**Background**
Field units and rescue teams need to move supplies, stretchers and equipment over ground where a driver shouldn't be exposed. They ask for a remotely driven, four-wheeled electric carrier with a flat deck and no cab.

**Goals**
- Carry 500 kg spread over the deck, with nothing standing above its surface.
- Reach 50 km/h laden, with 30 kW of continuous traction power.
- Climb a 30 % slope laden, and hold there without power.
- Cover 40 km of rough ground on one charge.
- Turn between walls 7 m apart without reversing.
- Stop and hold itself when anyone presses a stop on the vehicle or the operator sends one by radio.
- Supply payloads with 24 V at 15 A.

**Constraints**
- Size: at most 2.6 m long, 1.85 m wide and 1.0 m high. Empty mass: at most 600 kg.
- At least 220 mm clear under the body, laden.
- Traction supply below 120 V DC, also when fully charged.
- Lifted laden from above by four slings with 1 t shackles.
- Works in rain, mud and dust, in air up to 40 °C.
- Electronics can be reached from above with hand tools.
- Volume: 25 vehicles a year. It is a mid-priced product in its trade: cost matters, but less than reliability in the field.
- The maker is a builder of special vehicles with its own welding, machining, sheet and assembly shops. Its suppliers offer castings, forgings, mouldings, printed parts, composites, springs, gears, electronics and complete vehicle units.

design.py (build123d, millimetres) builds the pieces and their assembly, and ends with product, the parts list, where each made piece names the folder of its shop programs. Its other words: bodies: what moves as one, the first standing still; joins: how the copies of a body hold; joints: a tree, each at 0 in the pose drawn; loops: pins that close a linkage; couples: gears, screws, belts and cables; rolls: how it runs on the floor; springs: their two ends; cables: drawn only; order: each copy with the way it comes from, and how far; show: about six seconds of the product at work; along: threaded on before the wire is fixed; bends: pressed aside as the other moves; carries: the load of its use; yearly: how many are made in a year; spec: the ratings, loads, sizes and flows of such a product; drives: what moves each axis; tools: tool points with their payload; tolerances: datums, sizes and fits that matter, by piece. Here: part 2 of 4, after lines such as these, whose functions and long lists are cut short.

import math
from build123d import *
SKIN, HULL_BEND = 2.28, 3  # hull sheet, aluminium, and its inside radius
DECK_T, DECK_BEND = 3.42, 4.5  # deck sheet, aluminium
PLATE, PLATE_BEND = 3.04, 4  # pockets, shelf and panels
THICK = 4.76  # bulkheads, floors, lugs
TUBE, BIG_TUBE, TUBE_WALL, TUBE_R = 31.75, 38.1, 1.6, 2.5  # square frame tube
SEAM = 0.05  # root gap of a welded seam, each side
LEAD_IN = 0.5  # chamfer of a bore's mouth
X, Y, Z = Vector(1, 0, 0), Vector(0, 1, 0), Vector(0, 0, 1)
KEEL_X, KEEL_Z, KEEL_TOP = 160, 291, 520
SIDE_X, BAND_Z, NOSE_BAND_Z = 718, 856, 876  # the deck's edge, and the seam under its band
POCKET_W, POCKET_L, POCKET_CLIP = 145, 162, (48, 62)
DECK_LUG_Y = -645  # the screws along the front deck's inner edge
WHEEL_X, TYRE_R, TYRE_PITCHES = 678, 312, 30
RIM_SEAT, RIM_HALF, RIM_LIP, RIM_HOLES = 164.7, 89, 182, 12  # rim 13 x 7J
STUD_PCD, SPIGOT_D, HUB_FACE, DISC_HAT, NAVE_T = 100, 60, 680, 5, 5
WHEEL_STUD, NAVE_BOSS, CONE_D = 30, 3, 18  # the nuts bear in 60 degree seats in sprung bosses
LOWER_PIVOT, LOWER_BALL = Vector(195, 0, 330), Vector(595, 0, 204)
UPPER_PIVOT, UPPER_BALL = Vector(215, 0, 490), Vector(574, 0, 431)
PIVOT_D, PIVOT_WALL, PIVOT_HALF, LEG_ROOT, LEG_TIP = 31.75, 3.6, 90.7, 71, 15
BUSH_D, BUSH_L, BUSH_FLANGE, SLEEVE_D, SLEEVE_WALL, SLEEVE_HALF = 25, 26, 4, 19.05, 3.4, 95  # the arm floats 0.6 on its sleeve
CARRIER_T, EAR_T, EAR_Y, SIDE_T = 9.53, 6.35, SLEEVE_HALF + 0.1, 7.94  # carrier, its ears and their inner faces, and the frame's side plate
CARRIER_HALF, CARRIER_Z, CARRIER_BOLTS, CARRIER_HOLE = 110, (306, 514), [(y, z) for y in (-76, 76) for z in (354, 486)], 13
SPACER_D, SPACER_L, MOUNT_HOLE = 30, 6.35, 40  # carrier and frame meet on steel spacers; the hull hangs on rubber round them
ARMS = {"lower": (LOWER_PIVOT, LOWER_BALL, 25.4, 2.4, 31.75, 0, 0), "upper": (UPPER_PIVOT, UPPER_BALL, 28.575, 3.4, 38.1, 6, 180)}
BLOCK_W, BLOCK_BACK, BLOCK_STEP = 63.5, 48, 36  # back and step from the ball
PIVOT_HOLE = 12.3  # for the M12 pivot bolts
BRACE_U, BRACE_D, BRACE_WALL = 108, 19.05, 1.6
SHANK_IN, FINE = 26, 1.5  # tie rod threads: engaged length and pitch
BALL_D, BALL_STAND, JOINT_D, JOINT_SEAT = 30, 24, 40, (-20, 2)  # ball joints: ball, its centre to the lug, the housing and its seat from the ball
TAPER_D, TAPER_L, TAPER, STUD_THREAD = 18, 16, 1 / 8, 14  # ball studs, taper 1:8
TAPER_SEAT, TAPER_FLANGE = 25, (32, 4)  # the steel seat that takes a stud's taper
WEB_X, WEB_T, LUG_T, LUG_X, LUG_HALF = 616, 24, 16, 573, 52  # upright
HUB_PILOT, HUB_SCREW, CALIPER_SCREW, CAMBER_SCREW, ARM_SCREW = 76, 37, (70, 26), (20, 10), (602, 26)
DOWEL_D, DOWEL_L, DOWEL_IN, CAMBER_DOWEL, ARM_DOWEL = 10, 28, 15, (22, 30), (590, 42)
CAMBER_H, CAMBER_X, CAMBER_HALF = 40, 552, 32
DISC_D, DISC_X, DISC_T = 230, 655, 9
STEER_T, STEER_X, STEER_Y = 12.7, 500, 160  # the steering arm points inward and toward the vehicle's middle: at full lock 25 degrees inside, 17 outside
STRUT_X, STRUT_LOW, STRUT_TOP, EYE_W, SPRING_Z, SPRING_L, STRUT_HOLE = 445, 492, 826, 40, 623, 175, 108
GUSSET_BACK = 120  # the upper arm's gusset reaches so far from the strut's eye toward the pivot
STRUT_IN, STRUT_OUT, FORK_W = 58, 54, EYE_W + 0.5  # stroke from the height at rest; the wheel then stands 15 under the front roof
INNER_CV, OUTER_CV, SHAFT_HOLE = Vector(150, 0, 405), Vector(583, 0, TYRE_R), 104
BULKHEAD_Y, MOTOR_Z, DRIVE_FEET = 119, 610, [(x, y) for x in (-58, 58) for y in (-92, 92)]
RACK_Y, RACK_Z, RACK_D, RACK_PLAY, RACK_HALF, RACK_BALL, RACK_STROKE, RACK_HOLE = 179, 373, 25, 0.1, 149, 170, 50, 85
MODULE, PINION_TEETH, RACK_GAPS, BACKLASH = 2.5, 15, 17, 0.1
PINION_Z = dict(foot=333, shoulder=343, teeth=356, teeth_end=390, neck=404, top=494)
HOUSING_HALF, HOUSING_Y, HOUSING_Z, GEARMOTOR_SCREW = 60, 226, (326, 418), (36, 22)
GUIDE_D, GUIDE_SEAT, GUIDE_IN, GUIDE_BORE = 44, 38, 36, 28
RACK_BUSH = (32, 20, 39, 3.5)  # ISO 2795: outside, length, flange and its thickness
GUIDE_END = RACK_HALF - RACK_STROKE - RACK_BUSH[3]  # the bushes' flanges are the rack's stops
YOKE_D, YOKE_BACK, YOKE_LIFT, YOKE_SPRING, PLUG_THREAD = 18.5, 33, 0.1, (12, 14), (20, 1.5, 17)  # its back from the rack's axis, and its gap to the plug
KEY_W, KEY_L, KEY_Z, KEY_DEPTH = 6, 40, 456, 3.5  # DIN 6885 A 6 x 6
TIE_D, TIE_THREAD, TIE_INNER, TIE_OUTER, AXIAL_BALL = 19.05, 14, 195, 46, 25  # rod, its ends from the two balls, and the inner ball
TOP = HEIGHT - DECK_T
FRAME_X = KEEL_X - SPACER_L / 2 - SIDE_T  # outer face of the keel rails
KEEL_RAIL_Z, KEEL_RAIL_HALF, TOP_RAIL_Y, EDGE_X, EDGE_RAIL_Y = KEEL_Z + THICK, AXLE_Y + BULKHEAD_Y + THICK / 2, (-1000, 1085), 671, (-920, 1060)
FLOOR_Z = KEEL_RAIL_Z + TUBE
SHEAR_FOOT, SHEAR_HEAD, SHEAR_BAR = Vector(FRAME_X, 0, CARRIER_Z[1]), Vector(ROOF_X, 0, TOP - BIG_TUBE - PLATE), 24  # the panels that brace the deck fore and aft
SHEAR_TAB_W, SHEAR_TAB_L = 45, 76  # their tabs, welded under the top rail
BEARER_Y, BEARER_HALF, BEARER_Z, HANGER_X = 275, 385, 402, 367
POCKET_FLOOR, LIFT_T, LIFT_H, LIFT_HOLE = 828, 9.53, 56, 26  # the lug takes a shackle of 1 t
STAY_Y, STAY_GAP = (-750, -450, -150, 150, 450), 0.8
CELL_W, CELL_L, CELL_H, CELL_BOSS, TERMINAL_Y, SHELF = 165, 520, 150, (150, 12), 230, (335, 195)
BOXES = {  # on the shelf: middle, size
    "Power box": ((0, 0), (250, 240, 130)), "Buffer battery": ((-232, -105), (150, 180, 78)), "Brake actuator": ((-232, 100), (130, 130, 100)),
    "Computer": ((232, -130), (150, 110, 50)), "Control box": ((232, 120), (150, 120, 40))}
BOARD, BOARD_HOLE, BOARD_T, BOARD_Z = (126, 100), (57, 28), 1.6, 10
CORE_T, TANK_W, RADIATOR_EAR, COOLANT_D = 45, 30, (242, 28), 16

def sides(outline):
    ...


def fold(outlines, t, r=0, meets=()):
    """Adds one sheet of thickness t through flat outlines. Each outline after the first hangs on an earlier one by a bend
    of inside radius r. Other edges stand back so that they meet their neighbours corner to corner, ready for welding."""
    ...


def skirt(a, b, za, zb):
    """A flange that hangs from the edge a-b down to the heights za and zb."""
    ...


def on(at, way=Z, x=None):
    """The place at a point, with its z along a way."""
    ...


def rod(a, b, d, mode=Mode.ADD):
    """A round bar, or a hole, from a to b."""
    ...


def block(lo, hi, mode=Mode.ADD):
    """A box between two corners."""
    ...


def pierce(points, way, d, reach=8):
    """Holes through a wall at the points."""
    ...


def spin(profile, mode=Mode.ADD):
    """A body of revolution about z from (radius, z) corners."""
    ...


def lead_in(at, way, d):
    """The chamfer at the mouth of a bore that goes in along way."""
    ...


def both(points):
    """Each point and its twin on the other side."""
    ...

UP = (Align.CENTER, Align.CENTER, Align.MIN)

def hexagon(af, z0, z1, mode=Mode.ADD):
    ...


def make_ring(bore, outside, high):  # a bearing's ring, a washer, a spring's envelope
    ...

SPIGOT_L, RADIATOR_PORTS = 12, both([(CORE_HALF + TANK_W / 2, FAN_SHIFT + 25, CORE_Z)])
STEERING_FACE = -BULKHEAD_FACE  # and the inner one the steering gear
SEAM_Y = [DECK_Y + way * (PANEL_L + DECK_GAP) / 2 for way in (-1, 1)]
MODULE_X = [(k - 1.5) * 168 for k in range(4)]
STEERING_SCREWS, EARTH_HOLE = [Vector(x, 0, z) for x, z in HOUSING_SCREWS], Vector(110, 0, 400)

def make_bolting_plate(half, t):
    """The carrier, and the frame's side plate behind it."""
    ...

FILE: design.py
def make_side_plate():
    return make_bolting_plate(STEERING_FACE + 6, SIDE_T)


SEAL_T = 2


def make_shaft_seal():
    """A rubber ring that closes the side plate round the half-shaft's inner cup."""
    return make_ring(2 * CUP_R + 0.4, SHAFT_HOLE + 20, SEAL_T)


SHEAR_RISE, SHEAR_NOTCH = SHEAR_HEAD - SHEAR_FOOT, (70, 45)


def make_shear_panel():
    """From its foot along x; a cross of bars between two bulkheads, notched for the motor and its brake.
    Two tabs at its head are folded level and lap the top rail; the strut's bolt goes in between them."""
    slope, half, (notch, notch_half) = X.get_angle(SHEAR_RISE), BULKHEAD_Y - THICK / 2 - SEAM, SHEAR_NOTCH
    length = SHEAR_RISE.length - PLATE_BEND * math.tan(math.radians(slope) / 2)
    bend = Axis((length, 0, -PLATE_BEND), Y)
    corners = [(notch + SHEAR_BAR / 2, -half), (length, -half), (length, half), (notch + SHEAR_BAR / 2, half)]
    middle = ((corners[0][0] + length) / 2, 0)
    with BuildPart() as panel:
        with BuildSketch() as sheet:
            Polygon((0, -half), *corners[1:3], (0, half), (0, notch_half + 20), (notch, notch_half), (notch, -notch_half), (0, -notch_half - 20), align=None)
            for a, b in sides(corners):
                with BuildSketch(mode=Mode.PRIVATE) as opening:
                    Polygon(a, b, middle, align=None)
                    offset(amount=-SHEAR_BAR / 2, kind=Kind.INTERSECTION)
                    fillet(opening.vertices(), 10)
                add(opening.sketch, mode=Mode.SUBTRACT)
        extrude(sheet.sketch, PLATE)
        with BuildSketch(Plane.YZ.offset(length)) as tabs:
            with Locations((0, PLATE / 2)), GridLocations(2 * half - SHEAR_TAB_W, 0, 2, 1):
                Rectangle(SHEAR_TAB_W, PLATE)
        revolve(tabs.sketch, bend, slope)
        extrude(tabs.sketch.rotate(bend, slope), SHEAR_TAB_L)
    return panel.part


def make_deck_lug():
    """Round its tapped hole; it reaches back to the seam beam."""
    with BuildPart() as lug:
        with BuildSketch():
            Circle(12)
            Rectangle(24, SEAM_Y[0] - TUBE / 2 - DECK_LUG_Y, align=(Align.CENTER, Align.MIN))
            Circle(2.5, mode=Mode.SUBTRACT)
        extrude(amount=-EAR_T)
    return lug.part


def make_drive_floor():
    with BuildPart() as floor:
        with BuildSketch():
            Rectangle(2 * FRAME_X - TUBE / 2, 2 * BULKHEAD_Y - THICK)
            RectangleRounded(170, 126, 8, mode=Mode.SUBTRACT)  # for the differential's belly
            with Locations(*DRIVE_FEET):
                Circle(5.5, mode=Mode.SUBTRACT)
        extrude(amount=THICK)
    return floor.part


def make_strut_lug(reach):
    """A lug round a hole at the origin; its foot lies at y = -reach."""
    with BuildPart() as lug:
        with BuildSketch():
            Circle(18)
            Polygon((-18, 0), (-18, -reach), (18, -reach), (18, 0), align=None)
            Circle(6.25, mode=Mode.SUBTRACT)
        extrude(amount=THICK / 2, both=True)
    return lug.part


def make_pocket():
    """Its origin is the middle of its floor's upper face."""
    w, l = (POCKET_W + PLATE) / 2, (POCKET_L + PLATE) / 2
    floor = [Vector(x, y, -PLATE / 2) for x, y in ((w, -l), (w, l), (-w, l), (-w, -l))]
    with BuildPart() as pocket:
        fold([floor, *(skirt(a, b, TOP - POCKET_FLOOR, TOP - POCKET_FLOOR) for a, b in sides(floor))], PLATE, PLATE_BEND)
        pierce([(-POCKET_W / 3, 0, 0)], Z, 8)  # drain
    return pocket.part


def make_lifting_lug():
    """It spans the pocket from outrigger to outrigger."""
    end, relief = POCKET_L / 2 - SEAM, PLATE_BEND + 1
    half = [(end - relief, 0), (end, relief), (end, LIFT_H / 2), (LIFT_HOLE, LIFT_H)]
    with BuildPart() as lug:
        with BuildSketch(Plane.YZ) as plate:
            Polygon(*half, *[(-y, z) for y, z in half[::-1]], align=None)
            fillet(plate.vertices().group_by(Axis.Y)[-1], 20)
            with Locations((0, LIFT_H / 2)):
                Circle(LIFT_HOLE / 2, mode=Mode.SUBTRACT)
        extrude(amount=LIFT_T / 2, both=True)
    return lug.part


def make_skin_stay():
    """It backs the hull's upper edge and the deck's band against a push from the side."""
    root, tip, low = EDGE_X + TUBE / 2, SIDE_X - DECK_T / 2 - STAY_GAP, BAND_Z - 12
    with BuildPart() as stay:
        with BuildSketch(Plane.XZ):
            Polygon((root, TOP - TUBE + TUBE_R), (tip - 10, low), (tip, low), (tip, TOP - 12), (tip - 6, TOP - 6), (root, TOP - 6), align=None)
        extrude(amount=THICK / 2, both=True)
    return stay.part


# ================================================================ wishbones
CARRIER_X = KEEL_X + SPACER_L / 2
CARRIER_FACE = CARRIER_X + CARRIER_T


def make_carrier():
    return make_bolting_plate(CARRIER_HALF, CARRIER_T)


def make_carrier_ear():
    (z0, z1), low, high = CARRIER_Z, LOWER_PIVOT.X, UPPER_PIVOT.X
    with BuildPart() as ear:
        with BuildSketch(Plane.XZ):
            Polygon((CARRIER_FACE, z0), (low + 12, z0), (low + 22, z0 + 14), (low + 22, z0 + 36), (low + 12, INNER_CV.Z), (high + 22, z1 - 34), (high + 22, z1 - 12), (high + 10, z1), (CARRIER_FACE, z1), align=None)
        extrude(amount=EAR_T / 2, both=True)
        pierce([LOWER_PIVOT, UPPER_PIVOT], Y, PIVOT_HOLE)
    return ear.part


def make_spacer():
    return make_ring(CARRIER_HOLE, SPACER_D, SPACER_L)


class Arm:
    """A wishbone in its own frame: the pivot along y, the block's back out along x. The eye is the block's frame: the ball, and z along its stud."""

    def __init__(self, name):
        pivot, ball, self.d, self.wall, self.high, tilt, roll = ARMS[name]
        self.eye = Pos(ball) * Rot(0, tilt, 0) * Rot(roll, 0, 0)
        self.back = Vector(-BLOCK_BACK, 0, JOINT_SEAT[0] + self.high / 2)
        reach = (self.eye * Pos(self.back)).position - pivot
        self.at, self.length = on(pivot, reach.cross(Y), reach), reach.length
        seen = self.back - (self.eye.inverse() * Pos(pivot)).position
        self.bevel = math.degrees(math.atan2(-seen.Z, seen.X))  # of the block's back, which is square to the arm
        self.splay = math.degrees(math.atan2(LEG_ROOT - LEG_TIP, self.length))
        self.leg = math.hypot(LEG_ROOT - LEG_TIP, self.length)
        self.legs = [self.at * Rot(roll, 0, 0) * Pos(0, -LEG_ROOT, 0) * Rot(0, 0, self.splay) for roll in (0, 180)]
        self.notch = Y.rotate(Axis.Z, -self.splay)  # the pivot's way, seen from a leg


LOWER, UPPER = Arm("lower"), Arm("upper")
LEG_START, BRACE_START = 9, 8  # the saw cuts, from the axis of the tube that is met
BRACE_HALF = LEG_ROOT - BRACE_U * math.tan(math.radians(LOWER.splay))
BRACE_NOTCHES = [(X * way * BRACE_HALF, Y.rotate(Axis.Z, -way * LOWER.splay)) for way in (-1, 1)]
STRUT_EYE = (UPPER.at.inverse() * Pos(STRUT_X, 0, STRUT_LOW)).position  # in the upper arm's frame
GUSSET_Z = UPPER.d / 2


def round_tube(d, wall, start, end):
    rod((start, 0, 0), (end, 0, 0), d)
    rod((start, 0, 0), (end, 0, 0), d - 2 * wall, Mode.SUBTRACT)


def make_leg(arm):
    with BuildPart() as leg:
        round_tube(arm.d, arm.wall, LEG_START, arm.leg + arm.d)
        split(bisect_by=Plane((arm.leg, 0, 0), z_dir=-X.rotate(Axis.Z, -arm.splay)))
        pierce([(0, 0, 0)], arm.notch, PIVOT_D, arm.d)
    return leg.part


def make_brace():
    with BuildPart() as brace:
        round_tube(BRACE_D, BRACE_WALL, BRACE_START - BRACE_HALF, BRACE_HALF - BRACE_START)
        for at, way in BRACE_NOTCHES:
            pierce([at], way, LOWER.d, BRACE_D)
    return brace.part


def make_pivot_tube():
    with BuildPart() as tube:
        round_tube(PIVOT_D, PIVOT_WALL, -PIVOT_HALF, PIVOT_HALF)
        for way in (-1, 1):
            rod((way * PIVOT_HALF, 0, 0), (way * (PIVOT_HALF - BUSH_L - 2), 0, 0), BUSH_D, Mode.SUBTRACT)
            lead_in(X * way * PIVOT_HALF, -X * way, BUSH_D)
    return tube.part


def make_sleeve():
    with BuildPart() as sleeve:
        round_tube(SLEEVE_D, SLEEVE_WALL, -SLEEVE_HALF, SLEEVE_HALF)
        chamfer(sleeve.edges().filter_by(GeomType.CIRCLE).group_by(SortBy.RADIUS)[-1], LEAD_IN)
    return sleeve.part


def flanged_bush(bore, seat, flange_d, length, flange):
    """Profile of a bush that is pressed down into a seat at z = 0: 0.06 tight, with a lead-in."""
    r = seat / 2 + 0.03
    return [(bore / 2, flange), (flange_d / 2, flange), (flange_d / 2, 0), (r, 0), (r, 1 - length), (r - 0.6, -length), (bore / 2, -length)]


PIVOT_BUSH = flanged_bush(SLEEVE_D + 0.25, BUSH_D, 31, BUSH_L, BUSH_FLANGE)  # its flange is shut in by the carrier's ear


def make_bush(profile):
    with BuildPart() as bush:
        spin(profile)
    return bush.part


def tapped(at, way, d, pitch, depth):
    """A blind tapped hole, drilled three pitches deeper, with the drill's point."""
    r, end = (d - pitch) / 2, depth + 3 * pitch
    section = Face(Wire.make_polygon([(x, 0, z) for x, z in [(0, 0), (d / 2, 0), (d / 2, depth), (r, depth), (r, end), (0, end + 0.6 * r)]]))
    add(on(at, way) * Solid.revolve(section, 360, Axis.Z), mode=Mode.SUBTRACT)


def block_outline(back):
    with BuildSketch() as outline:
        Circle(BLOCK_W / 2)
        Rectangle(back, BLOCK_W, align=(Align.MAX, Align.CENTER))
    return outline.sketch


def make_arm_block(arm):
    """The ball joint is pressed in from the step's side, so that its flange bears the wheel's load."""
    low, seat = JOINT_SEAT
    with BuildPart() as end:
        extrude(Plane.XY.offset(low) * block_outline(BLOCK_BACK + arm.high), arm.high)
        split(bisect_by=Plane(arm.back, z_dir=X.rotate(Axis.Y, arm.bevel)))
        block((-BLOCK_STEP, -BLOCK_W, seat), (BLOCK_W, BLOCK_W, arm.high), Mode.SUBTRACT)
        pierce([(0, 0, 0)], Z, JOINT_D, arm.high)
        lead_in(Z * seat, -Z, JOINT_D)
    return end.part


def make_gusset():
    tip, root = UPPER.length, STRUT_EYE.X - GUSSET_BACK
    wide = lambda u: LEG_ROOT - u * math.tan(math.radians(UPPER.splay)) + 6
    with BuildPart() as gusset:
        with BuildSketch():
            Polygon((root, -wide(root)), (tip, -wide(tip) - 6), (tip, wide(tip) + 6), (root, wide(root)), align=None)
        extrude(amount=THICK)
    return gusset.part


CLIP_U, CLIP_L, CLIP_HOSES = 75, 9, [(-23, 8), (-32, 4)]  # along the upper leg; places beside it and sizes of the brake hose and the sensor lead


def make_hose_tie():  # a cable tie with a saddle, bought
    with BuildPart() as clip:
        with BuildSketch(Plane.YZ):
            Circle(UPPER.d / 2 + 1.3)
            with Locations((CLIP_HOSES[0][0], 0)):
                SlotOverall(28, 13)
            Circle(UPPER.d / 2, mode=Mode.SUBTRACT)
            for y, d in CLIP_HOSES:
                with Locations((y, 0)):
                    Circle(d / 2 + 0.1, mode=Mode.SUBTRACT)
        extrude(amount=CLIP_L / 2, both=True)
    return clip.part


# ================================================================ ball joints, bought: the ball's centre is the origin, the stud points up
CIRCLIP_GROOVE, CIRCLIP_T = 37.5, 1.75  # DIN 471, 40 x 1.75
TAPER_Z = BALL_STAND - TAPER_FLANGE[1]
TAPER_ENDS = [(TAPER_D / 2, TAPER_Z), ((TAPER_D - TAPER * TAPER_L) / 2, TAPER_Z + TAPER_L)]
SEAT_PROFILE = [TAPER_ENDS[0], *[(r, BALL_STAND - z) for r, z in flanged_bush(TAPER_D, TAPER_SEAT, TAPER_FLANGE[0], TAPER_L - TAPER_FLANGE[1], TAPER_FLANGE[1])[1:-1]], TAPER_ENDS[1]]


def ball_socket():
    Sphere(BALL_D / 2 + 0.05, mode=Mode.SUBTRACT)
    spin([(0, 0), (18, 8), (0, 8)], Mode.SUBTRACT)


def make_ball_housing():
    """Pressed into its block, 0.05 tight, and kept by a circlip."""
    (low, seat), r, groove = JOINT_SEAT, (JOINT_D + 0.05) / 2, CIRCLIP_GROOVE / 2
    land = low - CIRCLIP_T - 0.1
    with BuildPart() as housing:
        spin([(0, land - 4), (r - 1, land - 4), (r - 0.1, land - 3), (r - 0.1, land), (groove, land), (groove, low), (r, low), (r, seat), (r + 3, seat), (r + 3, seat + 4), (0, seat + 4)])
        ball_socket()
    return housing.part


def make_circlip():
    r = CIRCLIP_GROOVE / 2
    with BuildPart() as clip:
        with BuildSketch():
            with Locations((0, 0.9)):
                Circle(r + 3.5)
            with Locations((0, -r - 1.5)):
                RectangleRounded(15.6, 7, 1)
            Circle(r, mode=Mode.SUBTRACT)
            Rectangle(5.6, 2 * r, align=(Align.CENTER, Align.MAX), mode=Mode.SUBTRACT)
            with Locations((-5.3, -r - 2.5), (5.3, -r - 2.5)):
                Circle(1.25, mode=Mode.SUBTRACT)
        extrude(amount=CIRCLIP_T)
    return clip.part


CRANK = 15  # of the tie rod end's shank


def make_tie_rod_end():
    way = (-X).rotate(Axis.Y, -CRANK)
    with BuildPart() as housing:
        spin([(0, -19), (17, -19), (21, -15), (21, 4), (19, 6), (0, 6)])
        rod(way * 10, way * (TIE_OUTER + SHANK_IN), TIE_THREAD)
        ball_socket()
    return housing.part


def make_ball_stud(grip):
    end, small = BALL_STAND + grip + STUD_THREAD + 3, TAPER_ENDS[1][1]
    with BuildPart() as stud:
        Sphere(BALL_D / 2)
        spin([(0, 0), (8, 0), (8, 14), (13, 15.5), (14, 18), (TAPER_D / 2, TAPER_Z - 0.2), *TAPER_ENDS, (STUD_THREAD / 2, small), (STUD_THREAD / 2, end), (0, end)])  # neck, boot, taper, thread
    return stud.part


def boot(centre_r, bar_r, length, folds):
    """A ribbed rubber boot along z that rides on a ball of centre_r at the origin and is clamped on a bar."""
    start, ribs = 0.5 * centre_r, []
    for k in range(2 * folds + 1):
        f = k / (2 * folds)
        ribs.append((centre_r * (1 - f) + (bar_r + 5) * f - (k % 2) * 0.1 * centre_r, start + 0.3 * centre_r + (length - start - 0.3 * centre_r - 10) * f))
    spin([(bar_r, start), (0.93 * centre_r, start), *ribs, (bar_r + 3, length - 8), (bar_r + 3, length), (bar_r, length)])
    add(Solid.make_sphere(centre_r + 0.2), mode=Mode.SUBTRACT)


# ================================================================ upright, hub and brake
LUG_Z = LOWER_BALL.Z + BALL_STAND
CAMBER_Z = UPPER_BALL.Z - BALL_STAND  # top of the camber block
HUB_X, CAMBER_STEP = WEB_X + WEB_T, UPPER_BALL.X + 18
HUB_SCREWS = [(y * HUB_SCREW, TYRE_R + z * HUB_SCREW) for y in (-1, 1) for z in (-1, 1)]
CALIPER_SCREWS = [(y * CALIPER_SCREW[0], TYRE_R + z * CALIPER_SCREW[1]) for y in (-1, 1) for z in (-1, 1)]
CAMBER_SCREWS, CAMBER_DOWELS = ([(way * y, CAMBER_Z - down) for way in (-1, 1)] for y, down in (CAMBER_SCREW, CAMBER_DOWEL))
ARM_SCREWS, ARM_DOWELS = ([(x, way * y) for way in (-1, 1)] for x, y in (ARM_SCREW, ARM_DOWEL))
DOWEL_TIGHT, DOWEL_SLIP, DOWEL_DEEP = DOWEL_D - 0.02, DOWEL_D + 0.02, DOWEL_IN + 2
WEB_OUTLINE = [(LUG_HALF, LUG_Z), (LUG_HALF, LUG_Z + 22), (83, TYRE_R - 36), (83, TYRE_R + 36), (CAMBER_HALF, CAMBER_Z - 22), (CAMBER_HALF, CAMBER_Z)]
WEB_OUTLINE += [(-y, z) for y, z in WEB_OUTLINE[::-1]]
WEB_R, CAMBER_THREAD = 10, (10, 1.5, 18.5)
STUDS = [(STUD_PCD / 2 * math.cos(k * math.pi / 2 + 0.6), STUD_PCD / 2 * math.sin(k * math.pi / 2 + 0.6)) for k in range(4)]


def web_outline():
    with BuildSketch() as web:
        Polygon(*WEB_OUTLINE, align=None)
        fillet(web.vertices().filter_by(lambda v: LUG_Z + 1 < v.Y < CAMBER_Z - 1), WEB_R)
    return web.sketch


def make_upright():
    with BuildPart() as upright:
        with BuildSketch(Plane.YZ.offset(WEB_X)):
            add(web_outline())
            with Locations((0, TYRE_R)):
                Circle(HUB_PILOT / 2, mode=Mode.SUBTRACT)
            with Locations(*HUB_SCREWS, *CALIPER_SCREWS, *CAMBER_SCREWS):
                Circle(5.25, mode=Mode.SUBTRACT)
            with Locations(*CAMBER_DOWELS):
                Circle(DOWEL_SLIP / 2, mode=Mode.SUBTRACT)
        extrude(amount=WEB_T)
        lead_in((HUB_X, 0, TYRE_R), -X, HUB_PILOT)
        block((LUG_X, -LUG_HALF, LUG_Z), (WEB_X, LUG_HALF, LUG_Z + LUG_T))
        pierce([(LOWER_BALL.X, 0, LUG_Z)], Z, TAPER_SEAT, LUG_T)
        pierce([(x, y, LUG_Z) for x, y in ARM_DOWELS], Z, DOWEL_TIGHT, LUG_T)
        pierce([(x, y, LUG_Z) for x, y in ARM_SCREWS], Z, 10.5, LUG_T)
    return upright.part


def make_camber_block():
    """Two dowels take its shear and twist, two screws its pull; camber is set by shims behind it."""
    with BuildPart() as camber:
        block((CAMBER_X, -CAMBER_HALF, CAMBER_Z - CAMBER_H), (WEB_X, CAMBER_HALF, CAMBER_Z))
        block((CAMBER_X, -CAMBER_HALF, CAMBER_Z - CAMBER_H), (CAMBER_STEP, CAMBER_HALF, CAMBER_Z - LUG_T), Mode.SUBTRACT)  # room for the nut
        pierce([(UPPER_BALL.X, 0, CAMBER_Z)], Z, TAPER_SEAT, CAMBER_H)
        pierce([(WEB_X, *p) for p in CAMBER_DOWELS], X, DOWEL_TIGHT, DOWEL_DEEP)
        for y, z in CAMBER_SCREWS:
            tapped((WEB_X, y, z), -X, *CAMBER_THREAD)
    return camber.part


def make_steering_arm():
    """It forks round the lower stud's nut; two dowels through the lug take the steering torque. Their holes are reamed through arm and lug together."""
    root, fork, spine = WEB_X - 1, 17, LOWER_BALL.X - 42
    with BuildPart() as arm:
        with BuildSketch() as plate:
            Polygon((root, -LUG_HALF), (root, LUG_HALF + 12), (STEER_X + 3, STEER_Y + 32), (STEER_X - 31, STEER_Y + 3), (spine, 30), (spine, -22), (LUG_X + 2, -LUG_HALF), align=None)
            fillet(plate.vertices(), 12)
            with Locations((root, 0)):
                SlotOverall(2 * (root - LOWER_BALL.X + fork), 2 * fork, mode=Mode.SUBTRACT)
            with Locations((STEER_X, STEER_Y)):
                Circle(TAPER_SEAT / 2, mode=Mode.SUBTRACT)
            with Locations(*ARM_SCREWS):
                Circle(5, mode=Mode.SUBTRACT)
            with Locations(*ARM_DOWELS):
                Circle(DOWEL_TIGHT / 2, mode=Mode.SUBTRACT)
        extrude(amount=STEER_T / 2, both=True)
    return arm.part


# The hub, disc, caliper and wheel stand on the wheel's axis: their z is the corner's x.
def make_hub_housing():
    with BuildPart() as housing:
        with BuildSketch(Plane.XY.offset(HUB_X)):
            RectangleRounded(2 * HUB_SCREW + 22, 2 * HUB_SCREW + 22, 11)
            with GridLocations(2 * HUB_SCREW, 2 * HUB_SCREW, 2, 2):
                Circle(5, mode=Mode.SUBTRACT)
        extrude(amount=12)
        rod((0, 0, HUB_X - 10), (0, 0, HUB_FACE - 12), HUB_PILOT - 0.06)
        pierce([(0, 0, HUB_X)], Z, 44.1, 40)
    return housing.part


def make_hub_flange():
    with BuildPart() as flange:
        spin([(12.5, HUB_X - 12), (26, HUB_X - 12), (26, HUB_X - 10.1), (22, HUB_X - 10.1), (22, HUB_FACE - 11.9), (30, HUB_FACE - 11.9), (64, HUB_FACE - 9), (64, HUB_FACE), (SPIGOT_D / 2 - 0.05, HUB_FACE), (SPIGOT_D / 2 - 0.05, HUB_FACE + 13), (SPIGOT_D / 2 - 1, HUB_FACE + 14), (25, HUB_FACE + 14), (25, HUB_FACE + 8), (12.5, HUB_FACE + 8)])
        for x, y in STUDS:
            rod((x, y, HUB_FACE), (x, y, HUB_FACE + WHEEL_STUD), 12)
    return flange.part

def make_brake_disc():
    with BuildPart() as disc:
        spin([(SPIGOT_D / 2, HUB_FACE), (65, HUB_FACE), (65, DISC_X), (DISC_D / 2, DISC_X), (DISC_D / 2, DISC_X + DISC_T), (70, DISC_X + DISC_T), (70, HUB_FACE + DISC_HAT), (SPIGOT_D / 2, HUB_FACE + DISC_HAT)])
        pierce([(*p, HUB_FACE) for p in STUDS], Z, 12.5)
    return disc.part


def make_caliper():
    """It lies out along its y."""
    with BuildPart() as caliper:
        with BuildSketch(Plane.XY.offset(HUB_X)) as body:
            Circle(136)
            with Locations((0, 114)):
                Rectangle(88, 60, mode=Mode.INTERSECT)
            fillet(body.vertices(), 10)
        extrude(amount=42)
        rod((0, 108, HUB_X - 18), (0, 108, HUB_X), 44)  # cylinder
        rod((0, 0, DISC_X - 0.2), (0, 0, DISC_X + DISC_T + 0.2), DISC_D + 4, Mode.SUBTRACT)
        block((-38, CALIPER_SCREW[0] - 11, HUB_X), (38, 95, HUB_X + 12))
        pierce([(x * CALIPER_SCREW[1], CALIPER_SCREW[0], HUB_X) for x in (-1, 1)], Z, 10, 13)
    return caliper.part


# ================================================================ wheel and tyre, bought as one
NAVE_X = HUB_FACE + DISC_HAT
BOSS_X = NAVE_X + NAVE_T + NAVE_BOSS


def seat_cone(z):
    return CONE_D / 2 + z * math.tan(math.radians(30))


def make_rim():
    edge = [(RIM_LIP - 1, RIM_HALF + 13), (RIM_LIP, RIM_HALF + 7), (RIM_LIP - 5, RIM_HALF), (RIM_SEAT, RIM_HALF)]
    bed = [*edge, (RIM_SEAT, RIM_HALF - 22), (RIM_SEAT - 3, 60), (148, 52), (146, -28), (RIM_SEAT - 3, -46), (RIM_SEAT, 22 - RIM_HALF), *[(r, -z) for r, z in edge[::-1]]]
    lip = [(RIM_LIP - 4, RIM_HALF + 13), (RIM_LIP - 4, RIM_HALF + 7), (RIM_LIP - 7, RIM_HALF + 3), (RIM_SEAT - 3, RIM_HALF + 3)]
    bore = [*lip, (RIM_SEAT - 3, RIM_HALF - 21), (RIM_SEAT - 6, 62), (145, 54), (143, -30), (RIM_SEAT - 6, -48), (RIM_SEAT - 3, 21 - RIM_HALF), *[(r, -z) for r, z in lip[::-1]]]
    face = [(SPIGOT_D / 2, NAVE_T), (68, NAVE_T), (76, 27), (84, 33), (92, 31), (132, 24), (139, 26), (146, 34)]
    with BuildPart() as rim:
        spin([(r, WHEEL_X + z) for r, z in bed + bore[::-1]])
        spin([(r, NAVE_X + z) for r, z in [*face, (146, 20), (132, 20), (92, 27), (85, 29), (79, 24), (71, 0), (SPIGOT_D / 2, 0)]])
        with BuildSketch(Plane.XY.offset(NAVE_X + 12)):
            with PolarLocations(113, RIM_HOLES):
                with BuildSketch(mode=Mode.PRIVATE) as window:
                    Polygon((-15, -8), (14, -18), (14, 18), (-15, 8), align=None)
                    fillet(window.vertices(), 8)
                add(window.sketch)
        extrude(amount=24, mode=Mode.SUBTRACT)
        with Locations(*[(*p, NAVE_X) for p in STUDS]):
            Cone(20, 12, NAVE_T + NAVE_BOSS, align=UP)
            Cone(13, 9, NAVE_BOSS - 1, align=UP, mode=Mode.SUBTRACT)
        with Locations(*[(*p, BOSS_X) for p in STUDS]):
            CounterSinkHole(6.5, CONE_D / 2, NAVE_T + NAVE_BOSS, 60)
        rod((152, 0, WHEEL_X + 54), (136, 0, WHEEL_X + 84), 9)  # valve
    return rim.part


def make_wheel_nut():
    """z = 0 is the mouth of its seat."""
    with BuildPart() as nut:
        spin([(0, -4), (seat_cone(-4), -4), (seat_cone(0.8), 0.8), (0, 0.8)])
        hexagon(19, 0.8, 13)
        pierce([(0, 0, 0)], Z, 12, 13)
    return nut.part


def tyre_section(corners, radius):
    """A section that is given from its outer bead to the crown, with its corners rounded."""
    with BuildSketch(Plane.XZ) as section:
        Polygon(*[(r, WHEEL_X + z) for r, z in corners + [(r, -z) for r, z in corners[::-1]]], align=None)
        fillet(section.vertices().filter_by(lambda v: v.X > RIM_LIP + 5), radius)
    return section.sketch


def make_tyre():
    # Tread blocks, unrolled: (round the tyre, across it). The other half of the tread is the same, turned round.
    centre = [(-27, 6), (-8, -4), (4, 5), (26, 5), (29, 24), (14, 42), (-3, 33), (-24, 42), (-30, 24)]
    shoulder = [(-26, 51), (-8, 44), (6, 53), (26, 50), (24, 82), (22, 125), (-20, 125), (-23, 82)]
    crown = Solid.make_cylinder(TYRE_R, 2 * RIM_HALF, Plane.XY.offset(WHEEL_X - RIM_HALF))
    flank = extrude(tyre_section([(RIM_LIP, 124), (294, 112), (TYRE_R - 1, 50)], 24), 30, both=True)
    with BuildPart() as tyre:
        revolve(tyre_section([(RIM_SEAT, RIM_HALF), (RIM_LIP - 5, RIM_HALF), (RIM_LIP + 0.5, RIM_HALF + 7), (222, 116), (284, 107), (TYRE_R - 10, 50)], 30), Axis.Z)
        for outline, top, low, lead in ((centre, crown, 292, 3), (shoulder, flank, 262, 8.1)):
            for way in (-1, 1):
                with PolarLocations(0, TYRE_PITCHES, way * lead):
                    add(top & Solid.extrude(Face(Wire.make_polygon([(low, way * u, WHEEL_X + way * z) for u, z in outline])), X * 70))
        revolve(tyre_section([(RIM_SEAT - 1, RIM_HALF - 12), (223, 107), (277, 99), (TYRE_R - 18, 48)], 24), Axis.Z, mode=Mode.SUBTRACT)
    return tyre.part


# ================================================================ strut, bought: the lower eye is the origin, its bore along y
# Main spring: 125 N/mm, wire 12.5, 6.3 coils, solid at 79. It bears 1550 N empty, as drawn, 3650 N laden and 8800 N at the stop.
STRUT_L, SEAT = STRUT_TOP - STRUT_LOW, SPRING_Z - STRUT_LOW
CAP, COIL, STOP_CUP, BUMP_STOP = SEAT + SPRING_L, (62, 87), 16, 24  # the rubber stands 8 out of its steel cup, which ends the stroke


def strut_eye(z):
    rod((0, -13, z), (0, 13, z), 34)
    rod((0, 0.05 - EYE_W / 2, z), (0, EYE_W / 2 - 0.05, z), 22)
    pierce([(0, 0, z)], Y, 12.1, EYE_W)


def make_strut_body():
    top, guide = CAP - STOP_CUP - STRUT_IN, COIL[0] / 2 - 0.5
    with BuildPart() as body:
        spin([(0, 12), (11, 12), (11, 22), (22, 27), (27, 30), (27, SEAT - 6), (48, SEAT - 6), (48, SEAT), (guide, SEAT), (guide, SEAT + 5), (24, SEAT + 5), (24, top), (8.05, top), (8.05, 112 + STRUT_OUT), (20, 112 + STRUT_OUT), (20, 30), (0, 30)])
        strut_eye(0)
    return body.part


def make_strut_rod():
    guide = COIL[0] / 2 - 0.5
    with BuildPart() as piston:  # piston, rod, the bump stop's cup and the spring cap
        spin([(0, 100), (19.95, 100), (19.95, 112), (8, 112), (8, CAP), (21, CAP), (21, CAP - STOP_CUP), (24, CAP - STOP_CUP), (24, CAP - 5), (guide, CAP - 5), (guide, CAP), (48, CAP), (48, CAP + 4),
              (11, CAP + 7), (11, STRUT_L - 12), (0, STRUT_L - 12)])
        strut_eye(STRUT_L)
    return piston.part


def make_bump_stop():
    with BuildPart() as rubber:
        spin([(8, CAP), (20, CAP), (20, CAP - 6), (12, CAP - BUMP_STOP), (8, CAP - BUMP_STOP)])
    return rubber.part


# ================================================================ half-shaft, bought: each joint's centre is its pieces' origin
SHAFT_L, CUP_R, CAGE_R, RACE_R, BAR_D, STUB_D = (OUTER_CV - INNER_CV).length, 40, 30, 25, 22, 25


def make_cv_cup(shoulder, stub, thread=0):
    """Its stub points to -z."""
    with BuildPart() as cup:
        Sphere(CUP_R)
        rod((0, 0, 0), (0, 0, -shoulder), 50)
        rod((0, 0, 0), (0, 0, -stub), STUB_D - 0.04)
        if thread:
            rod((0, 0, 0), (0, 0, -stub - thread), 20)
        Sphere(CAGE_R + 0.05, mode=Mode.SUBTRACT)
        spin([(0, 0), (60, 38), (0, 60)], Mode.SUBTRACT)
    return cup.part


def make_cv_cage():
    with BuildPart() as cage:
        Sphere(CAGE_R)
        Sphere(RACE_R + 0.05, mode=Mode.SUBTRACT)
        Box(2 * CUP_R, 2 * CUP_R, 16, mode=Mode.INTERSECT)
    return cage.part


def make_shaft_half(plunging):
    """From a joint's centre along z: the inner half is the tube in which the outer half plunges."""
    with BuildPart() as half:
        Sphere(RACE_R)
        rod((0, 0, 0), (0, 0, 100 if plunging else SHAFT_L - 125), BAR_D)
        if plunging:
            spin([(0, 96), (BAR_D / 2, 96), (15, 104), (15, 185), (BAR_D / 2 + 0.05, 185), (BAR_D / 2 + 0.05, 108), (0, 108)])
    return half.part


def make_cv_boot():
    with BuildPart() as rubber:
        boot(CUP_R, BAR_D / 2, 95, 4)
    return rubber.part


# ================================================================ drive unit, bought; in the axle's frame
GEAR_X, MOTOR_R, MOTOR_END, FOOT_Z = (-100, -25), 88, 155, FLOOR_Z + THICK
FIRST, SECOND = 60 / 18, 72 / 20  # the two stages; their gears are drawn at their pitch circles
CROWN_R = 85
LAY_Z = INNER_CV.Z + CROWN_R * (1 + 1 / SECOND)
INPUT_R = (MOTOR_Z - LAY_Z) / (1 + FIRST)
MOTOR_SCREWS = [(73 * y, MOTOR_Z + 73 * z) for y in (-1, 1) for z in (-1, 1)]
BRAKE_PAD, BRAKE_L = 3, 63.9
BRAKE_AT = on((GEAR_X[0] - BRAKE_PAD, 0, MOTOR_Z), -X, Y)
BRAKE_SCREWS = [(66 * math.cos(math.radians(a)), 66 * math.sin(math.radians(a))) for a in (90, 210, 330)]
PHASE_X, ENCODER_X, TERMINAL_TOP, DC_X, DC_Z = (35, 65, 95), 125, 736, (-45, -85), 750
JACKET_PORTS = [Vector(0, y, MOTOR_Z + MOTOR_R + SPIGOT_L) for y in (-30, 30)]


def along_x(steps, z, mode=Mode.ADD):
    """Rounds on one axis: (diameter, from x, to x)."""
    for d, a, b in steps:
        rod((a, 0, z), (b, 0, z), d, mode)


def motor_flange(start, end):
    with BuildSketch(Plane.YZ.offset(start)) as flange:
        with Locations((0, MOTOR_Z)):
            RectangleRounded(2 * MOTOR_R - 6, 2 * MOTOR_R - 6, 12)
    extrude(flange.sketch, end - start)


def make_gear_case():
    with BuildPart() as case:
        along_x([(2 * CROWN_R + 16, -75, 75), (90, -105, 105)], INNER_CV.Z)
        motor_flange(*GEAR_X)
        along_x([(150, GEAR_X[0] - BRAKE_PAD, GEAR_X[0])], MOTOR_Z)
        block((GEAR_X[0] + 4, -82, INNER_CV.Z + 20), (GEAR_X[1], 82, MOTOR_Z))
        for y in (-1, 1):
            block((-74, y * 66, FOOT_Z), (74, y * 104, FOOT_Z + 26))
        along_x([(2 * CROWN_R + 6, -68, 68), (40.1, -106, 106)], INNER_CV.Z, Mode.SUBTRACT)
        block((-88, -77, INNER_CV.Z + 28), (GEAR_X[1] - 8, 77, MOTOR_Z + 45), Mode.SUBTRACT)
        along_x([(25.1, GEAR_X[0] - BRAKE_PAD, GEAR_X[1]), (70, GEAR_X[1] - 4, GEAR_X[1])], MOTOR_Z, Mode.SUBTRACT)
        along_x([(20.1, -94, GEAR_X[1] - 2)], LAY_Z, Mode.SUBTRACT)
        for x, y in DRIVE_FEET:
            rod((x, y, FOOT_Z), (x, y, FOOT_Z + 24), 10, Mode.SUBTRACT)
        for y, z in MOTOR_SCREWS:
            rod((GEAR_X[1], y, z), (GEAR_X[1] - 26, y, z), 16)
            rod((GEAR_X[1], y, z), (GEAR_X[1] - 22, y, z), 8, Mode.SUBTRACT)
        add([BRAKE_AT * Pos(x, y, -13) * Solid.make_cylinder(3, 13) for x, y in BRAKE_SCREWS], mode=Mode.SUBTRACT)
    return case.part


def make_input_shaft():
    with BuildPart() as shaft:
        along_x([(25, GEAR_X[0] - BRAKE_PAD - 36, GEAR_X[1] - 4), (2 * INPUT_R - 0.2, -87.9, -70), (32, GEAR_X[1] - 14, GEAR_X[1] - 8.1)], MOTOR_Z)
        along_x([(19, GEAR_X[1] - 30, GEAR_X[1])], MOTOR_Z, Mode.SUBTRACT)  # splined socket for the motor
    return shaft.part


def make_layshaft():
    with BuildPart() as shaft:
        along_x([(20, -93.9, GEAR_X[1] - 2.1), (2 * INPUT_R * FIRST - 0.2, -86, -70), (2 * CROWN_R / SECOND - 0.2, -70, -40)], LAY_Z)
    return shaft.part


def make_differential():
    """Crown wheel, cage and one output."""
    with BuildPart() as cage:
        along_x([(2 * CROWN_R - 0.2, -64, -42), (84, -67.9, 50), (40, -105, -67)], INNER_CV.Z)
        along_x([(STUB_D, -105, -70), (60, 10, 44), (40.1, 44, 50)], INNER_CV.Z, Mode.SUBTRACT)
    return cage.part


def make_side_gear():
    with BuildPart() as gear:
        along_x([(59.9, 10.1, 43.9), (40, 43, 105)], INNER_CV.Z)
        along_x([(STUB_D, 70, 105)], INNER_CV.Z, Mode.SUBTRACT)
    return gear.part


def make_stator():
    face = GEAR_X[1]
    with BuildPart() as stator:
        motor_flange(face, face + 10)
        along_x([(69.94, face - 3.5, face), (2 * MOTOR_R - 14, face, MOTOR_END), (2 * MOTOR_R, face + 12, MOTOR_END - 10)], MOTOR_Z)  # pilot, case and water jacket
        block((15, -45, MOTOR_Z + 60), (145, 45, TERMINAL_TOP))  # terminal box
        for p in JACKET_PORTS:
            rod(p, p - Z * 2 * SPIGOT_L, COOLANT_D)
        along_x([(97, face + 12, MOTOR_END - 20), (25.1, face - 4, MOTOR_END - 5)], MOTOR_Z, Mode.SUBTRACT)
        pierce([(face, y, z) for y, z in MOTOR_SCREWS], X, 9, 11)
    return stator.part


def make_rotor():
    face = GEAR_X[1]
    with BuildPart() as rotor:
        along_x([(18.96, face - 28, face), (25, face - 3.9, MOTOR_END - 5.1), (40, face + 12.1, MOTOR_END - 20.1), (96, face + 30, MOTOR_END - 36)], MOTOR_Z)
    return rotor.part


def make_parking_brake():
    with BuildPart() as brake:
        spin([(21.5, 0), (74, 0), (74, 9), (21.5, 9)])
        spin([(21.5, 19.2), (74, 19.2), (74, BRAKE_L - 2), (72, BRAKE_L), (21.5, BRAKE_L)])
        for x, y in BRAKE_SCREWS:
            rod((x, y, 9), (x, y, 20), 11)
        pierce([(*p, 0) for p in BRAKE_SCREWS], Z, 6.4, BRAKE_L)
    return brake.part


def make_parking_disc():
    with BuildPart() as disc:
        spin([(12.5, 9.3), (59.5, 9.3), (59.5, 18.9), (21, 18.9), (21, 34), (12.5, 34)])
    return disc.part


# ================================================================ steering gear; in the axle's frame
PITCH_R, RACK_PITCH = MODULE * PINION_TEETH / 2, RACK_D / 2 - MODULE  # the rack's pitch line, from its axis
PINION_Y = RACK_Y - RACK_PITCH - PITCH_R
PRESSURE = math.radians(20)
RACK_THREAD_L = 22
GEARMOTOR_THREAD, PINION_THREAD = (6, 1, 14), (8, 1.25, 14)  # size, pitch, depth
GEARMOTOR_SCREWS = [(x * GEARMOTOR_SCREW[0], PINION_Y + y * GEARMOTOR_SCREW[1]) for x in (-1, 1) for y in (-1, 1)]
GEARMOTOR_H, WORM_X = 78, 44
SERVO_PLUG = Vector(WORM_X, 103, 104)
FOOT_R, NECK_R = 8.505, 10.005  # k5 seats for bearings 6003-2RS and 6204
PINION_SEATS = [(FOOT_R, PINION_Z["foot"], PINION_Z["shoulder"]), (NECK_R, PINION_Z["neck"], PINION_Z["neck"] + 16)]
PINION_PROFILE = [(0, "foot", 0), (8, "foot", 0), (FOOT_R, "foot", 1), (FOOT_R, "shoulder", 0), (11, "shoulder", 0), (11, "teeth", 0), (PITCH_R + MODULE, "teeth", 0), (PITCH_R + MODULE, "teeth_end", 0),
                  (13, "teeth_end", 0), (13, "neck", 0), (NECK_R, "neck", 0), (NECK_R, "neck", 15), (9.98, "neck", 16), (9.98, "top", -1), (9, "top", 0), (0, "top", 0)]
PINION_PROFILE = [(r, PINION_Z[level] + dz) for r, level, dz in PINION_PROFILE]


def make_rack():
    """Along x, its teeth toward -y, a gap in the middle."""
    half = lambda y: math.pi * MODULE / 4 + BACKLASH / 2 + (y - RACK_PITCH) * math.tan(PRESSURE)
    root, top = RACK_PITCH - 1.25 * MODULE, RACK_D / 2 + 1
    with BuildPart() as rack:
        rod((-RACK_HALF, 0, 0), (RACK_HALF, 0, 0), RACK_D - RACK_PLAY)
        chamfer(rack.edges().filter_by(GeomType.CIRCLE), LEAD_IN)
        with BuildSketch():
            with GridLocations(math.pi * MODULE, 0, RACK_GAPS, 1):
                Polygon((-half(top), -top), (half(top), -top), (half(root), -root), (-half(root), -root), align=None)
        extrude(amount=RACK_D, both=True, mode=Mode.SUBTRACT)
        for way in (-1, 1):
            tapped((way * RACK_HALF, 0, 0), -X * way, TIE_THREAD, FINE, RACK_THREAD_L + 3)
    return rack.part


def make_pinion():
    """Involute teeth, one of them toward +x."""
    base, root, tip = PITCH_R * math.cos(PRESSURE), PITCH_R - 1.25 * MODULE, PITCH_R + MODULE + 0.6
    involute = lambda r: math.tan(a := math.acos(min(base / r, 1))) - a
    gap = lambda r: math.pi / 2 / PINION_TEETH + BACKLASH / 2 / PITCH_R - involute(PITCH_R) + involute(r)
    edge = lambda r, way: (r * math.cos(gap(r)), way * r * math.sin(gap(r)))
    radii = [base + (tip - base) * k / 5 for k in range(6)]
    with BuildPart() as pinion:
        spin(PINION_PROFILE)
        with BuildSketch(mode=Mode.PRIVATE) as space:
            with BuildLine():
                for way in (-1, 1):
                    Spline(*[edge(r, way) for r in radii])
                Polyline(edge(base, -1), edge(root, -1), edge(root, 1), edge(base, 1))
                Line(edge(tip, -1), edge(tip, 1))
            make_face()
        with BuildSketch(Plane.XY.offset(PINION_Z["teeth"])):
            with PolarLocations(0, PINION_TEETH, 180 / PINION_TEETH):
                add(space.sketch)
        extrude(amount=PINION_Z["teeth_end"] - PINION_Z["teeth"], mode=Mode.SUBTRACT)
        with BuildSketch(Plane.YZ.offset(10 - KEY_DEPTH)):
            with Locations((0, KEY_Z)):
                SlotOverall(KEY_L, KEY_W, rotation=90)
        extrude(amount=KEY_W, mode=Mode.SUBTRACT)
        tapped((0, 0, PINION_Z["top"]), -Z, *PINION_THREAD)
    return pinion.part


def make_key():
    with BuildPart() as key:
        with BuildSketch(Plane.YZ):
            SlotOverall(KEY_L, KEY_W, rotation=90)
        extrude(amount=KEY_W)
    return key.part


PINION_BORES = [(46.98, PINION_Z["neck"]), (44, PINION_Z["shoulder"]), (34.98, PINION_Z["foot"]), (28, HOUSING_Z[0])]  # diameter, floor; through the last, an anvil backs the foot bearing's inner ring
RACK_AT = Vector(0, RACK_Y, RACK_Z)
YOKE_FACE = Vector(0, HOUSING_Y, RACK_Z)


def make_pinion_housing():
    """One block holds pinion, yoke and both guides in line, whatever the bulkhead's flatness; it is packed with grease, and the sealed foot bearing shuts it below."""
    with BuildPart() as housing:
        block((-HOUSING_HALF, STEERING_FACE, HOUSING_Z[0]), (HOUSING_HALF, HOUSING_Y, HOUSING_Z[1]))
        for d, floor in PINION_BORES:
            rod((0, PINION_Y, floor), (0, PINION_Y, HOUSING_Z[1]), d, Mode.SUBTRACT)
        lead_in((0, PINION_Y, HOUSING_Z[1]), -Z, PINION_BORES[0][0])
        pierce([RACK_AT], X, GUIDE_SEAT, HOUSING_HALF)
        rod(RACK_AT, YOKE_FACE, YOKE_D, Mode.SUBTRACT)
        rod(YOKE_FACE - Y * PLUG_THREAD[2], YOKE_FACE, PLUG_THREAD[0], Mode.SUBTRACT)
        pierce(STEERING_SCREWS, Y, 9, HOUSING_Y)
        for x, y in GEARMOTOR_SCREWS:
            tapped((x, y, HOUSING_Z[1]), -Z, *GEARMOTOR_THREAD)
    return housing.part


GUIDE_START, GUIDE_NECK = HOUSING_HALF - GUIDE_IN, GUIDE_END - RACK_BUSH[1]
GUIDE_OUTSIDE = [(GUIDE_SEAT / 2 - 0.6, GUIDE_START), (GUIDE_SEAT / 2 + 0.03, GUIDE_START + 1), (GUIDE_SEAT / 2 + 0.03, HOUSING_HALF), (GUIDE_D / 2, HOUSING_HALF), (GUIDE_D / 2, GUIDE_END)]


def make_rack_guide():
    """Its z is the rack's axis, measured from the pinion; it is pressed into the housing, 0.06 tight."""
    seat = RACK_BUSH[0] / 2
    with BuildPart() as guide:
        spin([*GUIDE_OUTSIDE, (seat, GUIDE_END), (seat, GUIDE_NECK), (GUIDE_BORE / 2, GUIDE_NECK), (GUIDE_BORE / 2, GUIDE_START)])
    return guide.part


YOKE_NOSE = 8  # from the rack's axis


def make_yoke():
    """Its z leaves the rack's axis toward the plug; the rack runs along x."""
    with BuildPart() as yoke:
        rod(Z * YOKE_NOSE, Z * YOKE_BACK, YOKE_D - 0.1)
        pierce([(0, 0, 0)], X, RACK_D, YOKE_D)
        rod(Z * (YOKE_BACK + YOKE_LIFT - YOKE_SPRING[1]), Z * YOKE_BACK, YOKE_SPRING[0] + 0.5, Mode.SUBTRACT)
    return yoke.part


def make_yoke_plug(length):  # ISO 4026
    with BuildPart() as plug_screw:
        rod((0, 0, 0), (0, 0, -length), PLUG_THREAD[0])
        hexagon(10, -8, 0, Mode.SUBTRACT)
    return plug_screw.part


def make_gearmotor():
    """It stands on the pinion's axis; the worm lies along y."""
    with BuildPart() as case:
        with BuildSketch():
            RectangleRounded(88, 84, 8)
        extrude(amount=GEARMOTOR_H)
        rod((WORM_X, -42, 44), (WORM_X, 52, 44), 46)
        rod((WORM_X, 52, 44), (WORM_X, 146, 44), 80)  # motor
        block((WORM_X - 22, 70, 70), (WORM_X + 22, 136, SERVO_PLUG.Z))  # its drive electronics
        rod((0, 0, 0), (0, 0, GEARMOTOR_H), 34.1, Mode.SUBTRACT)
        rod((0, 0, 24), (0, 0, 58), 70, Mode.SUBTRACT)
        pierce([(x, y - PINION_Y, 0) for x, y in GEARMOTOR_SCREWS], Z, 6.6, 100)
    return case.part


def make_worm_wheel():
    with BuildPart() as wheel:
        spin([(10, 0), (13, 0), (13, 1), (17, 1), (17, 24.1), (34, 24.1), (34, 57.9), (17, 57.9), (17, GEARMOTOR_H), (10, GEARMOTOR_H)])
        block((0, -KEY_W / 2, 0), (12.8, KEY_W / 2, GEARMOTOR_H), Mode.SUBTRACT)
    return wheel.part


def make_axial_housing():
    """The tie rod's inner joint; its shank points to -z."""
    back = RACK_BALL - RACK_HALF
    with BuildPart() as housing:
        Sphere(18)
        spin([(0, 0), (16, 0), (16, -back), (TIE_THREAD / 2, -back), (TIE_THREAD / 2, -back - RACK_THREAD_L), (0, -back - RACK_THREAD_L)])
        Sphere(AXIAL_BALL / 2 + 0.05, mode=Mode.SUBTRACT)
        spin([(0, 0), (28, 16), (0, 30)], Mode.SUBTRACT)
    return housing.part


def make_axial_stud():
    with BuildPart() as stud:
        Sphere(AXIAL_BALL / 2)
        spin([(0, 0), (5.5, 0), (5.5, 18), (TIE_THREAD / 2, 22), (TIE_THREAD / 2, TIE_INNER + SHANK_IN), (0, TIE_INNER + SHANK_IN)])
    return stud.part


STEER_Z = LUG_Z + LUG_T + STEER_T / 2
TIE_FROM, TIE_TO = Vector(RACK_BALL, RACK_Y, RACK_Z), Vector(STEER_X, STEER_Y, STEER_Z + STEER_T / 2 + BALL_STAND)
TIE_L = (TIE_TO - TIE_FROM).length


TIE_SLANT, CUFF, BELLOWS_END, BELLOWS_WALL = X.get_angle(TIE_TO - TIE_FROM), 14, 135, 1.5
FOLD_DEPTH, FOLD_TAPER = 12, 1.4  # the folds open to the rack's full stroke; each half fold is so much narrower than the last


def make_bellows():
    """The ball is its origin, the rack lies along -z and the tie rod leans toward +x. One cuff grips the guide, the other the rod, and its collar closes the hull."""
    cuff, hull, collar, rubber = GUIDE_END - RACK_BALL, KEEL_X - RACK_BALL, RACK_HOLE / 2, BELLOWS_WALL
    way = Z.rotate(Axis.Y, TIE_SLANT)
    folds = [(collar - 2 - FOLD_TAPER * k - FOLD_DEPTH * (k % 2), 12 + 8 * k) for k in range(13)] + [(TIE_THREAD / 2 + rubber, BELLOWS_END - CUFF), (TIE_THREAD / 2 + rubber, BELLOWS_END)]

    def folded(less):
        rings = [Wire.make_circle(collar - 2 - less, Plane.XY.offset(hull + 3)), *(Wire.make_circle(r - less, Plane(way * u, x_dir=way.rotate(Axis.Y, 90), z_dir=way)) for r, u in folds)]
        return Solid.make_loft(rings, ruled=True)

    with BuildPart() as bellows:
        add(folded(0))
        add(folded(rubber), mode=Mode.SUBTRACT)
        spin([(GUIDE_D / 2, cuff - CUFF), (GUIDE_D / 2 + rubber, cuff - CUFF), (GUIDE_D / 2 + rubber, cuff), (collar - 2, hull - 5), (collar + 1.2, hull - SKIN / 2), (collar, hull - SKIN / 2), (collar, hull + SKIN / 2),
              (collar + 4, hull + SKIN / 2), (collar + 4, hull + 3), (collar - 2 - rubber, hull + 3), (collar - 2 - rubber, hull - 5), (GUIDE_D / 2, cuff)])
    return bellows.part


def make_tie_rod():
    with BuildPart() as bar:
        rod((TIE_INNER, 0, 0), (TIE_L - TIE_OUTER, 0, 0), TIE_D)
        tapped((TIE_INNER, 0, 0), X, TIE_THREAD, FINE, SHANK_IN + 3)
        tapped((TIE_L - TIE_OUTER, 0, 0), -X, TIE_THREAD, FINE, SHANK_IN + 3)
    return bar.part


# ================================================================ battery and electrics
TRAY_Z = BEARER_Z + TUBE
CELL_Z = TRAY_Z + SKIN
SHELF_Z = CELL_Z + CELL_H + CELL_BOSS[1] + PLATE  # its upper face
CELL_EAR, BMS = 6, (50, 247)
TERMINAL_Z = CELL_Z + CELL_H + 16
SHELF_SCREWS = both([(MODULE_X[1], way * CELL_BOSS[0], SHELF_Z) for way in (-1, 1)])
BOX_EAR = 4


def box_screws(name):
    """Its ears' holes, from its middle: four on the power box, two on the others."""
    w, l, _ = BOXES[name][1]
    return [(x * (w / 2 + 10), y * (l / 2 - 60)) for x in (-1, 1) for y in (-1, 1)] if name == "Power box" else [(x * (w / 2 + 10), 0) for x in (-1, 1)]


BOX_SCREWS = [Vector(x + dx, y + dy, SHELF_Z) for name, ((x, y), _) in BOXES.items() for dx, dy in box_screws(name)]


def tray(half_x, half_y, z, t, r, rim):
    floor = [(half_x, -half_y, z), (half_x, half_y, z), (-half_x, half_y, z), (-half_x, -half_y, z)]
    fold([floor, *(skirt(a, b, z + rim, z + rim) for a, b in sides(floor)[::2])], t, r)


def make_battery_tray():
    with BuildPart() as pan:
        tray(2 * CELL_W + 14, BEARER_Y + TUBE / 2, TRAY_Z + SKIN / 2, SKIN, HULL_BEND, 40)
        pierce([(x, way * BEARER_Y, TRAY_Z) for x in MODULE_X for way in (-1, 1)], Z, 9)
    return pan.part


def make_battery_module():
    """Plus is the terminal toward +y, between the two sockets of the management bus."""
    with BuildPart() as module:
        with BuildSketch():
            RectangleRounded(CELL_W, CELL_L, 8)
        extrude(amount=CELL_H)
        block((-30, -BEARER_Y - 14, 0), (30, BEARER_Y + 14, CELL_EAR))
        for way in (-1, 1):
            rod((0, way * CELL_BOSS[0], CELL_H), (0, way * CELL_BOSS[0], CELL_H + CELL_BOSS[1]), 22)
            rod((0, way * TERMINAL_Y, CELL_H), (0, way * TERMINAL_Y, TERMINAL_Z - CELL_Z), 26)  # touch-safe terminal
            rod((way * BMS[0], BMS[1], CELL_H), (way * BMS[0], BMS[1], CELL_H + 8), 12)  # management bus
            pierce([(0, way * CELL_BOSS[0], CELL_H + CELL_BOSS[1])], Z, 6, 16)
            pierce([(0, way * BEARER_Y, 0)], Z, 9)
    return module.part


def make_shelf():
    with BuildPart() as shelf:
        tray(*SHELF, SHELF_Z - PLATE / 2, PLATE, PLATE_BEND, 22)
        pierce(SHELF_SCREWS, Z, 6.6)
        pierce(BOX_SCREWS, Z, 8.75)
    return shelf.part


PLUG_L = 14
PLUGS = {  # keyed plugs on each box: the way that the face looks, the place on it, and the plug's size
    "Power box": {**{f"{end} dc {k}": (way * Y, -way * x, 95, 26) for end, way in (("front", -1), ("rear", 1)) for k, x in enumerate(DC_X)},
                  "pack 0": (-Y, 95, 45, 26), "pack 1": (-Y, -95, 45, 26), "front trunk": (-Y, 80, 99, 20), "rear trunk": (Y, -80, 99, 20), "charge": (Y, 10, 99, 22), "earth": (-Y, 45, 19, 14),
                  "control": (X, -15, 19, 15), "computer": (X, -35, 19, 13), "buffer": (Z, -90, -50, 20), "brakes": (Y, -100, 40, 15)},
    "Buffer battery": {"supply": (Z, 50, 55, 20)},
    "Computer": {"supply": (Y, -42, 19, 13), "control": (Y, 36, 19, 13), "rear": (Y, 60, 24, 13), "front": (-Y, -12, 24, 13), "lamp": (X, 30, 34, 12), "antenna 0": (X, -26, 38, 9), "antenna 1": (X, -42, 38, 9)},
    "Brake actuator": {"supply": (Y, 45, 40, 15), "control": (Y, 0, 19, 13),
                       **{f"{kind} {k}": (way * Y, x, 88, 13) for kind, places in (("hose", (-10, -28)), ("sensor", (8, -46))) for k, (way, x) in enumerate((w, x) for w in (-1, 1) for x in places)}},
}


def plug(name, key):
    """Where a plug's cable leaves, from the box's middle, and its way."""
    (way, along, up, _), (w, l, h) = PLUGS[name][key], BOXES[name][1]
    if way.Z:
        return Vector(along, up, h + PLUG_L), way
    return Vector(way.X * (w / 2 + PLUG_L) if way.X else along, way.Y * (l / 2 + PLUG_L) if way.Y else along, up), way


def sealed_box(name):
    w, l, h = BOXES[name][1]
    with BuildSketch() as outline:
        RectangleRounded(w, l, 6)
    extrude(outline.sketch, h)
    for key, (*_, d) in PLUGS.get(name, {}).items():
        end, way = plug(name, key)
        rod(end, end - way * PLUG_L, d)
    for x, y in box_screws(name):
        block((x - 12, y - 12, 0), (x + 12, y + 12, BOX_EAR))
    pierce([(*p, 0) for p in box_screws(name)], Z, 6.6)


def make_power_box():
    h = BOXES["Power box"][1][2]
    with BuildPart() as box:
        sealed_box("Power box")
        block((-35, -20, h), (35, 20, h + 26))  # service disconnect with the main fuse
    return box.part


def make_buffer_battery():
    with BuildPart() as box:
        sealed_box("Buffer battery")
    return box.part


def make_computer():
    w, l, h = BOXES["Computer"][1]
    with BuildPart() as box:
        sealed_box("Computer")
        with Locations((0, 0, h)), GridLocations(12, 0, 11, 1):
            Box(3, l - 12, 12, align=UP)
    return box.part


def make_brake_actuator():
    h = BOXES["Brake actuator"][1][2]
    with BuildPart() as box:
        sealed_box("Brake actuator")
        rod((-25, 0, h), (-25, 0, h + 70), 70)  # motor
        block((20, -45, h), (60, 45, h + 50))  # reservoir
    return box.part


BOARD_SCREWS = [(x * BOARD_HOLE[0], y * BOARD_HOLE[1]) for x in (-1, 0, 1) for y in (-1, 1)]
LID_SCREWS = [(x * 70, y * 55) for x in (-1, 1) for y in (-1, 1)]
GLAND_X, GLAND_Z, BOARD_PLUG_Y = (-36, 0, 36), 19, 41
GLAND_D = {-1: (9, 8, 6), 1: (6, 9, 5)}  # front and back: each gland is drawn tight on its cable


def make_control_box():
    w, l, h = BOXES["Control box"][1]
    with BuildPart() as box:
        sealed_box("Control box")
        block((3 - w / 2, 8 - l / 2, 3), (w / 2 - 3, l / 2 - 8, h), Mode.SUBTRACT)
        for p in LID_SCREWS:
            rod((*p, 0), (*p, h), 8.5)
        for p in BOARD_SCREWS:
            rod((*p, 0), (*p, BOARD_Z), 8)
        for way, sizes in GLAND_D.items():
            for x, d in zip(GLAND_X, sizes):
                rod((x, way * l / 2, GLAND_Z), (x, way * (l / 2 + PLUG_L), GLAND_Z), 20)
                pierce([(x, way * l / 2, GLAND_Z)], Y, d, PLUG_L + 1)
        pierce([(*p, BOARD_Z) for p in BOARD_SCREWS], Z, 3, 8)
        pierce([(*p, h) for p in LID_SCREWS], Z, 4, 12)
    return box.part
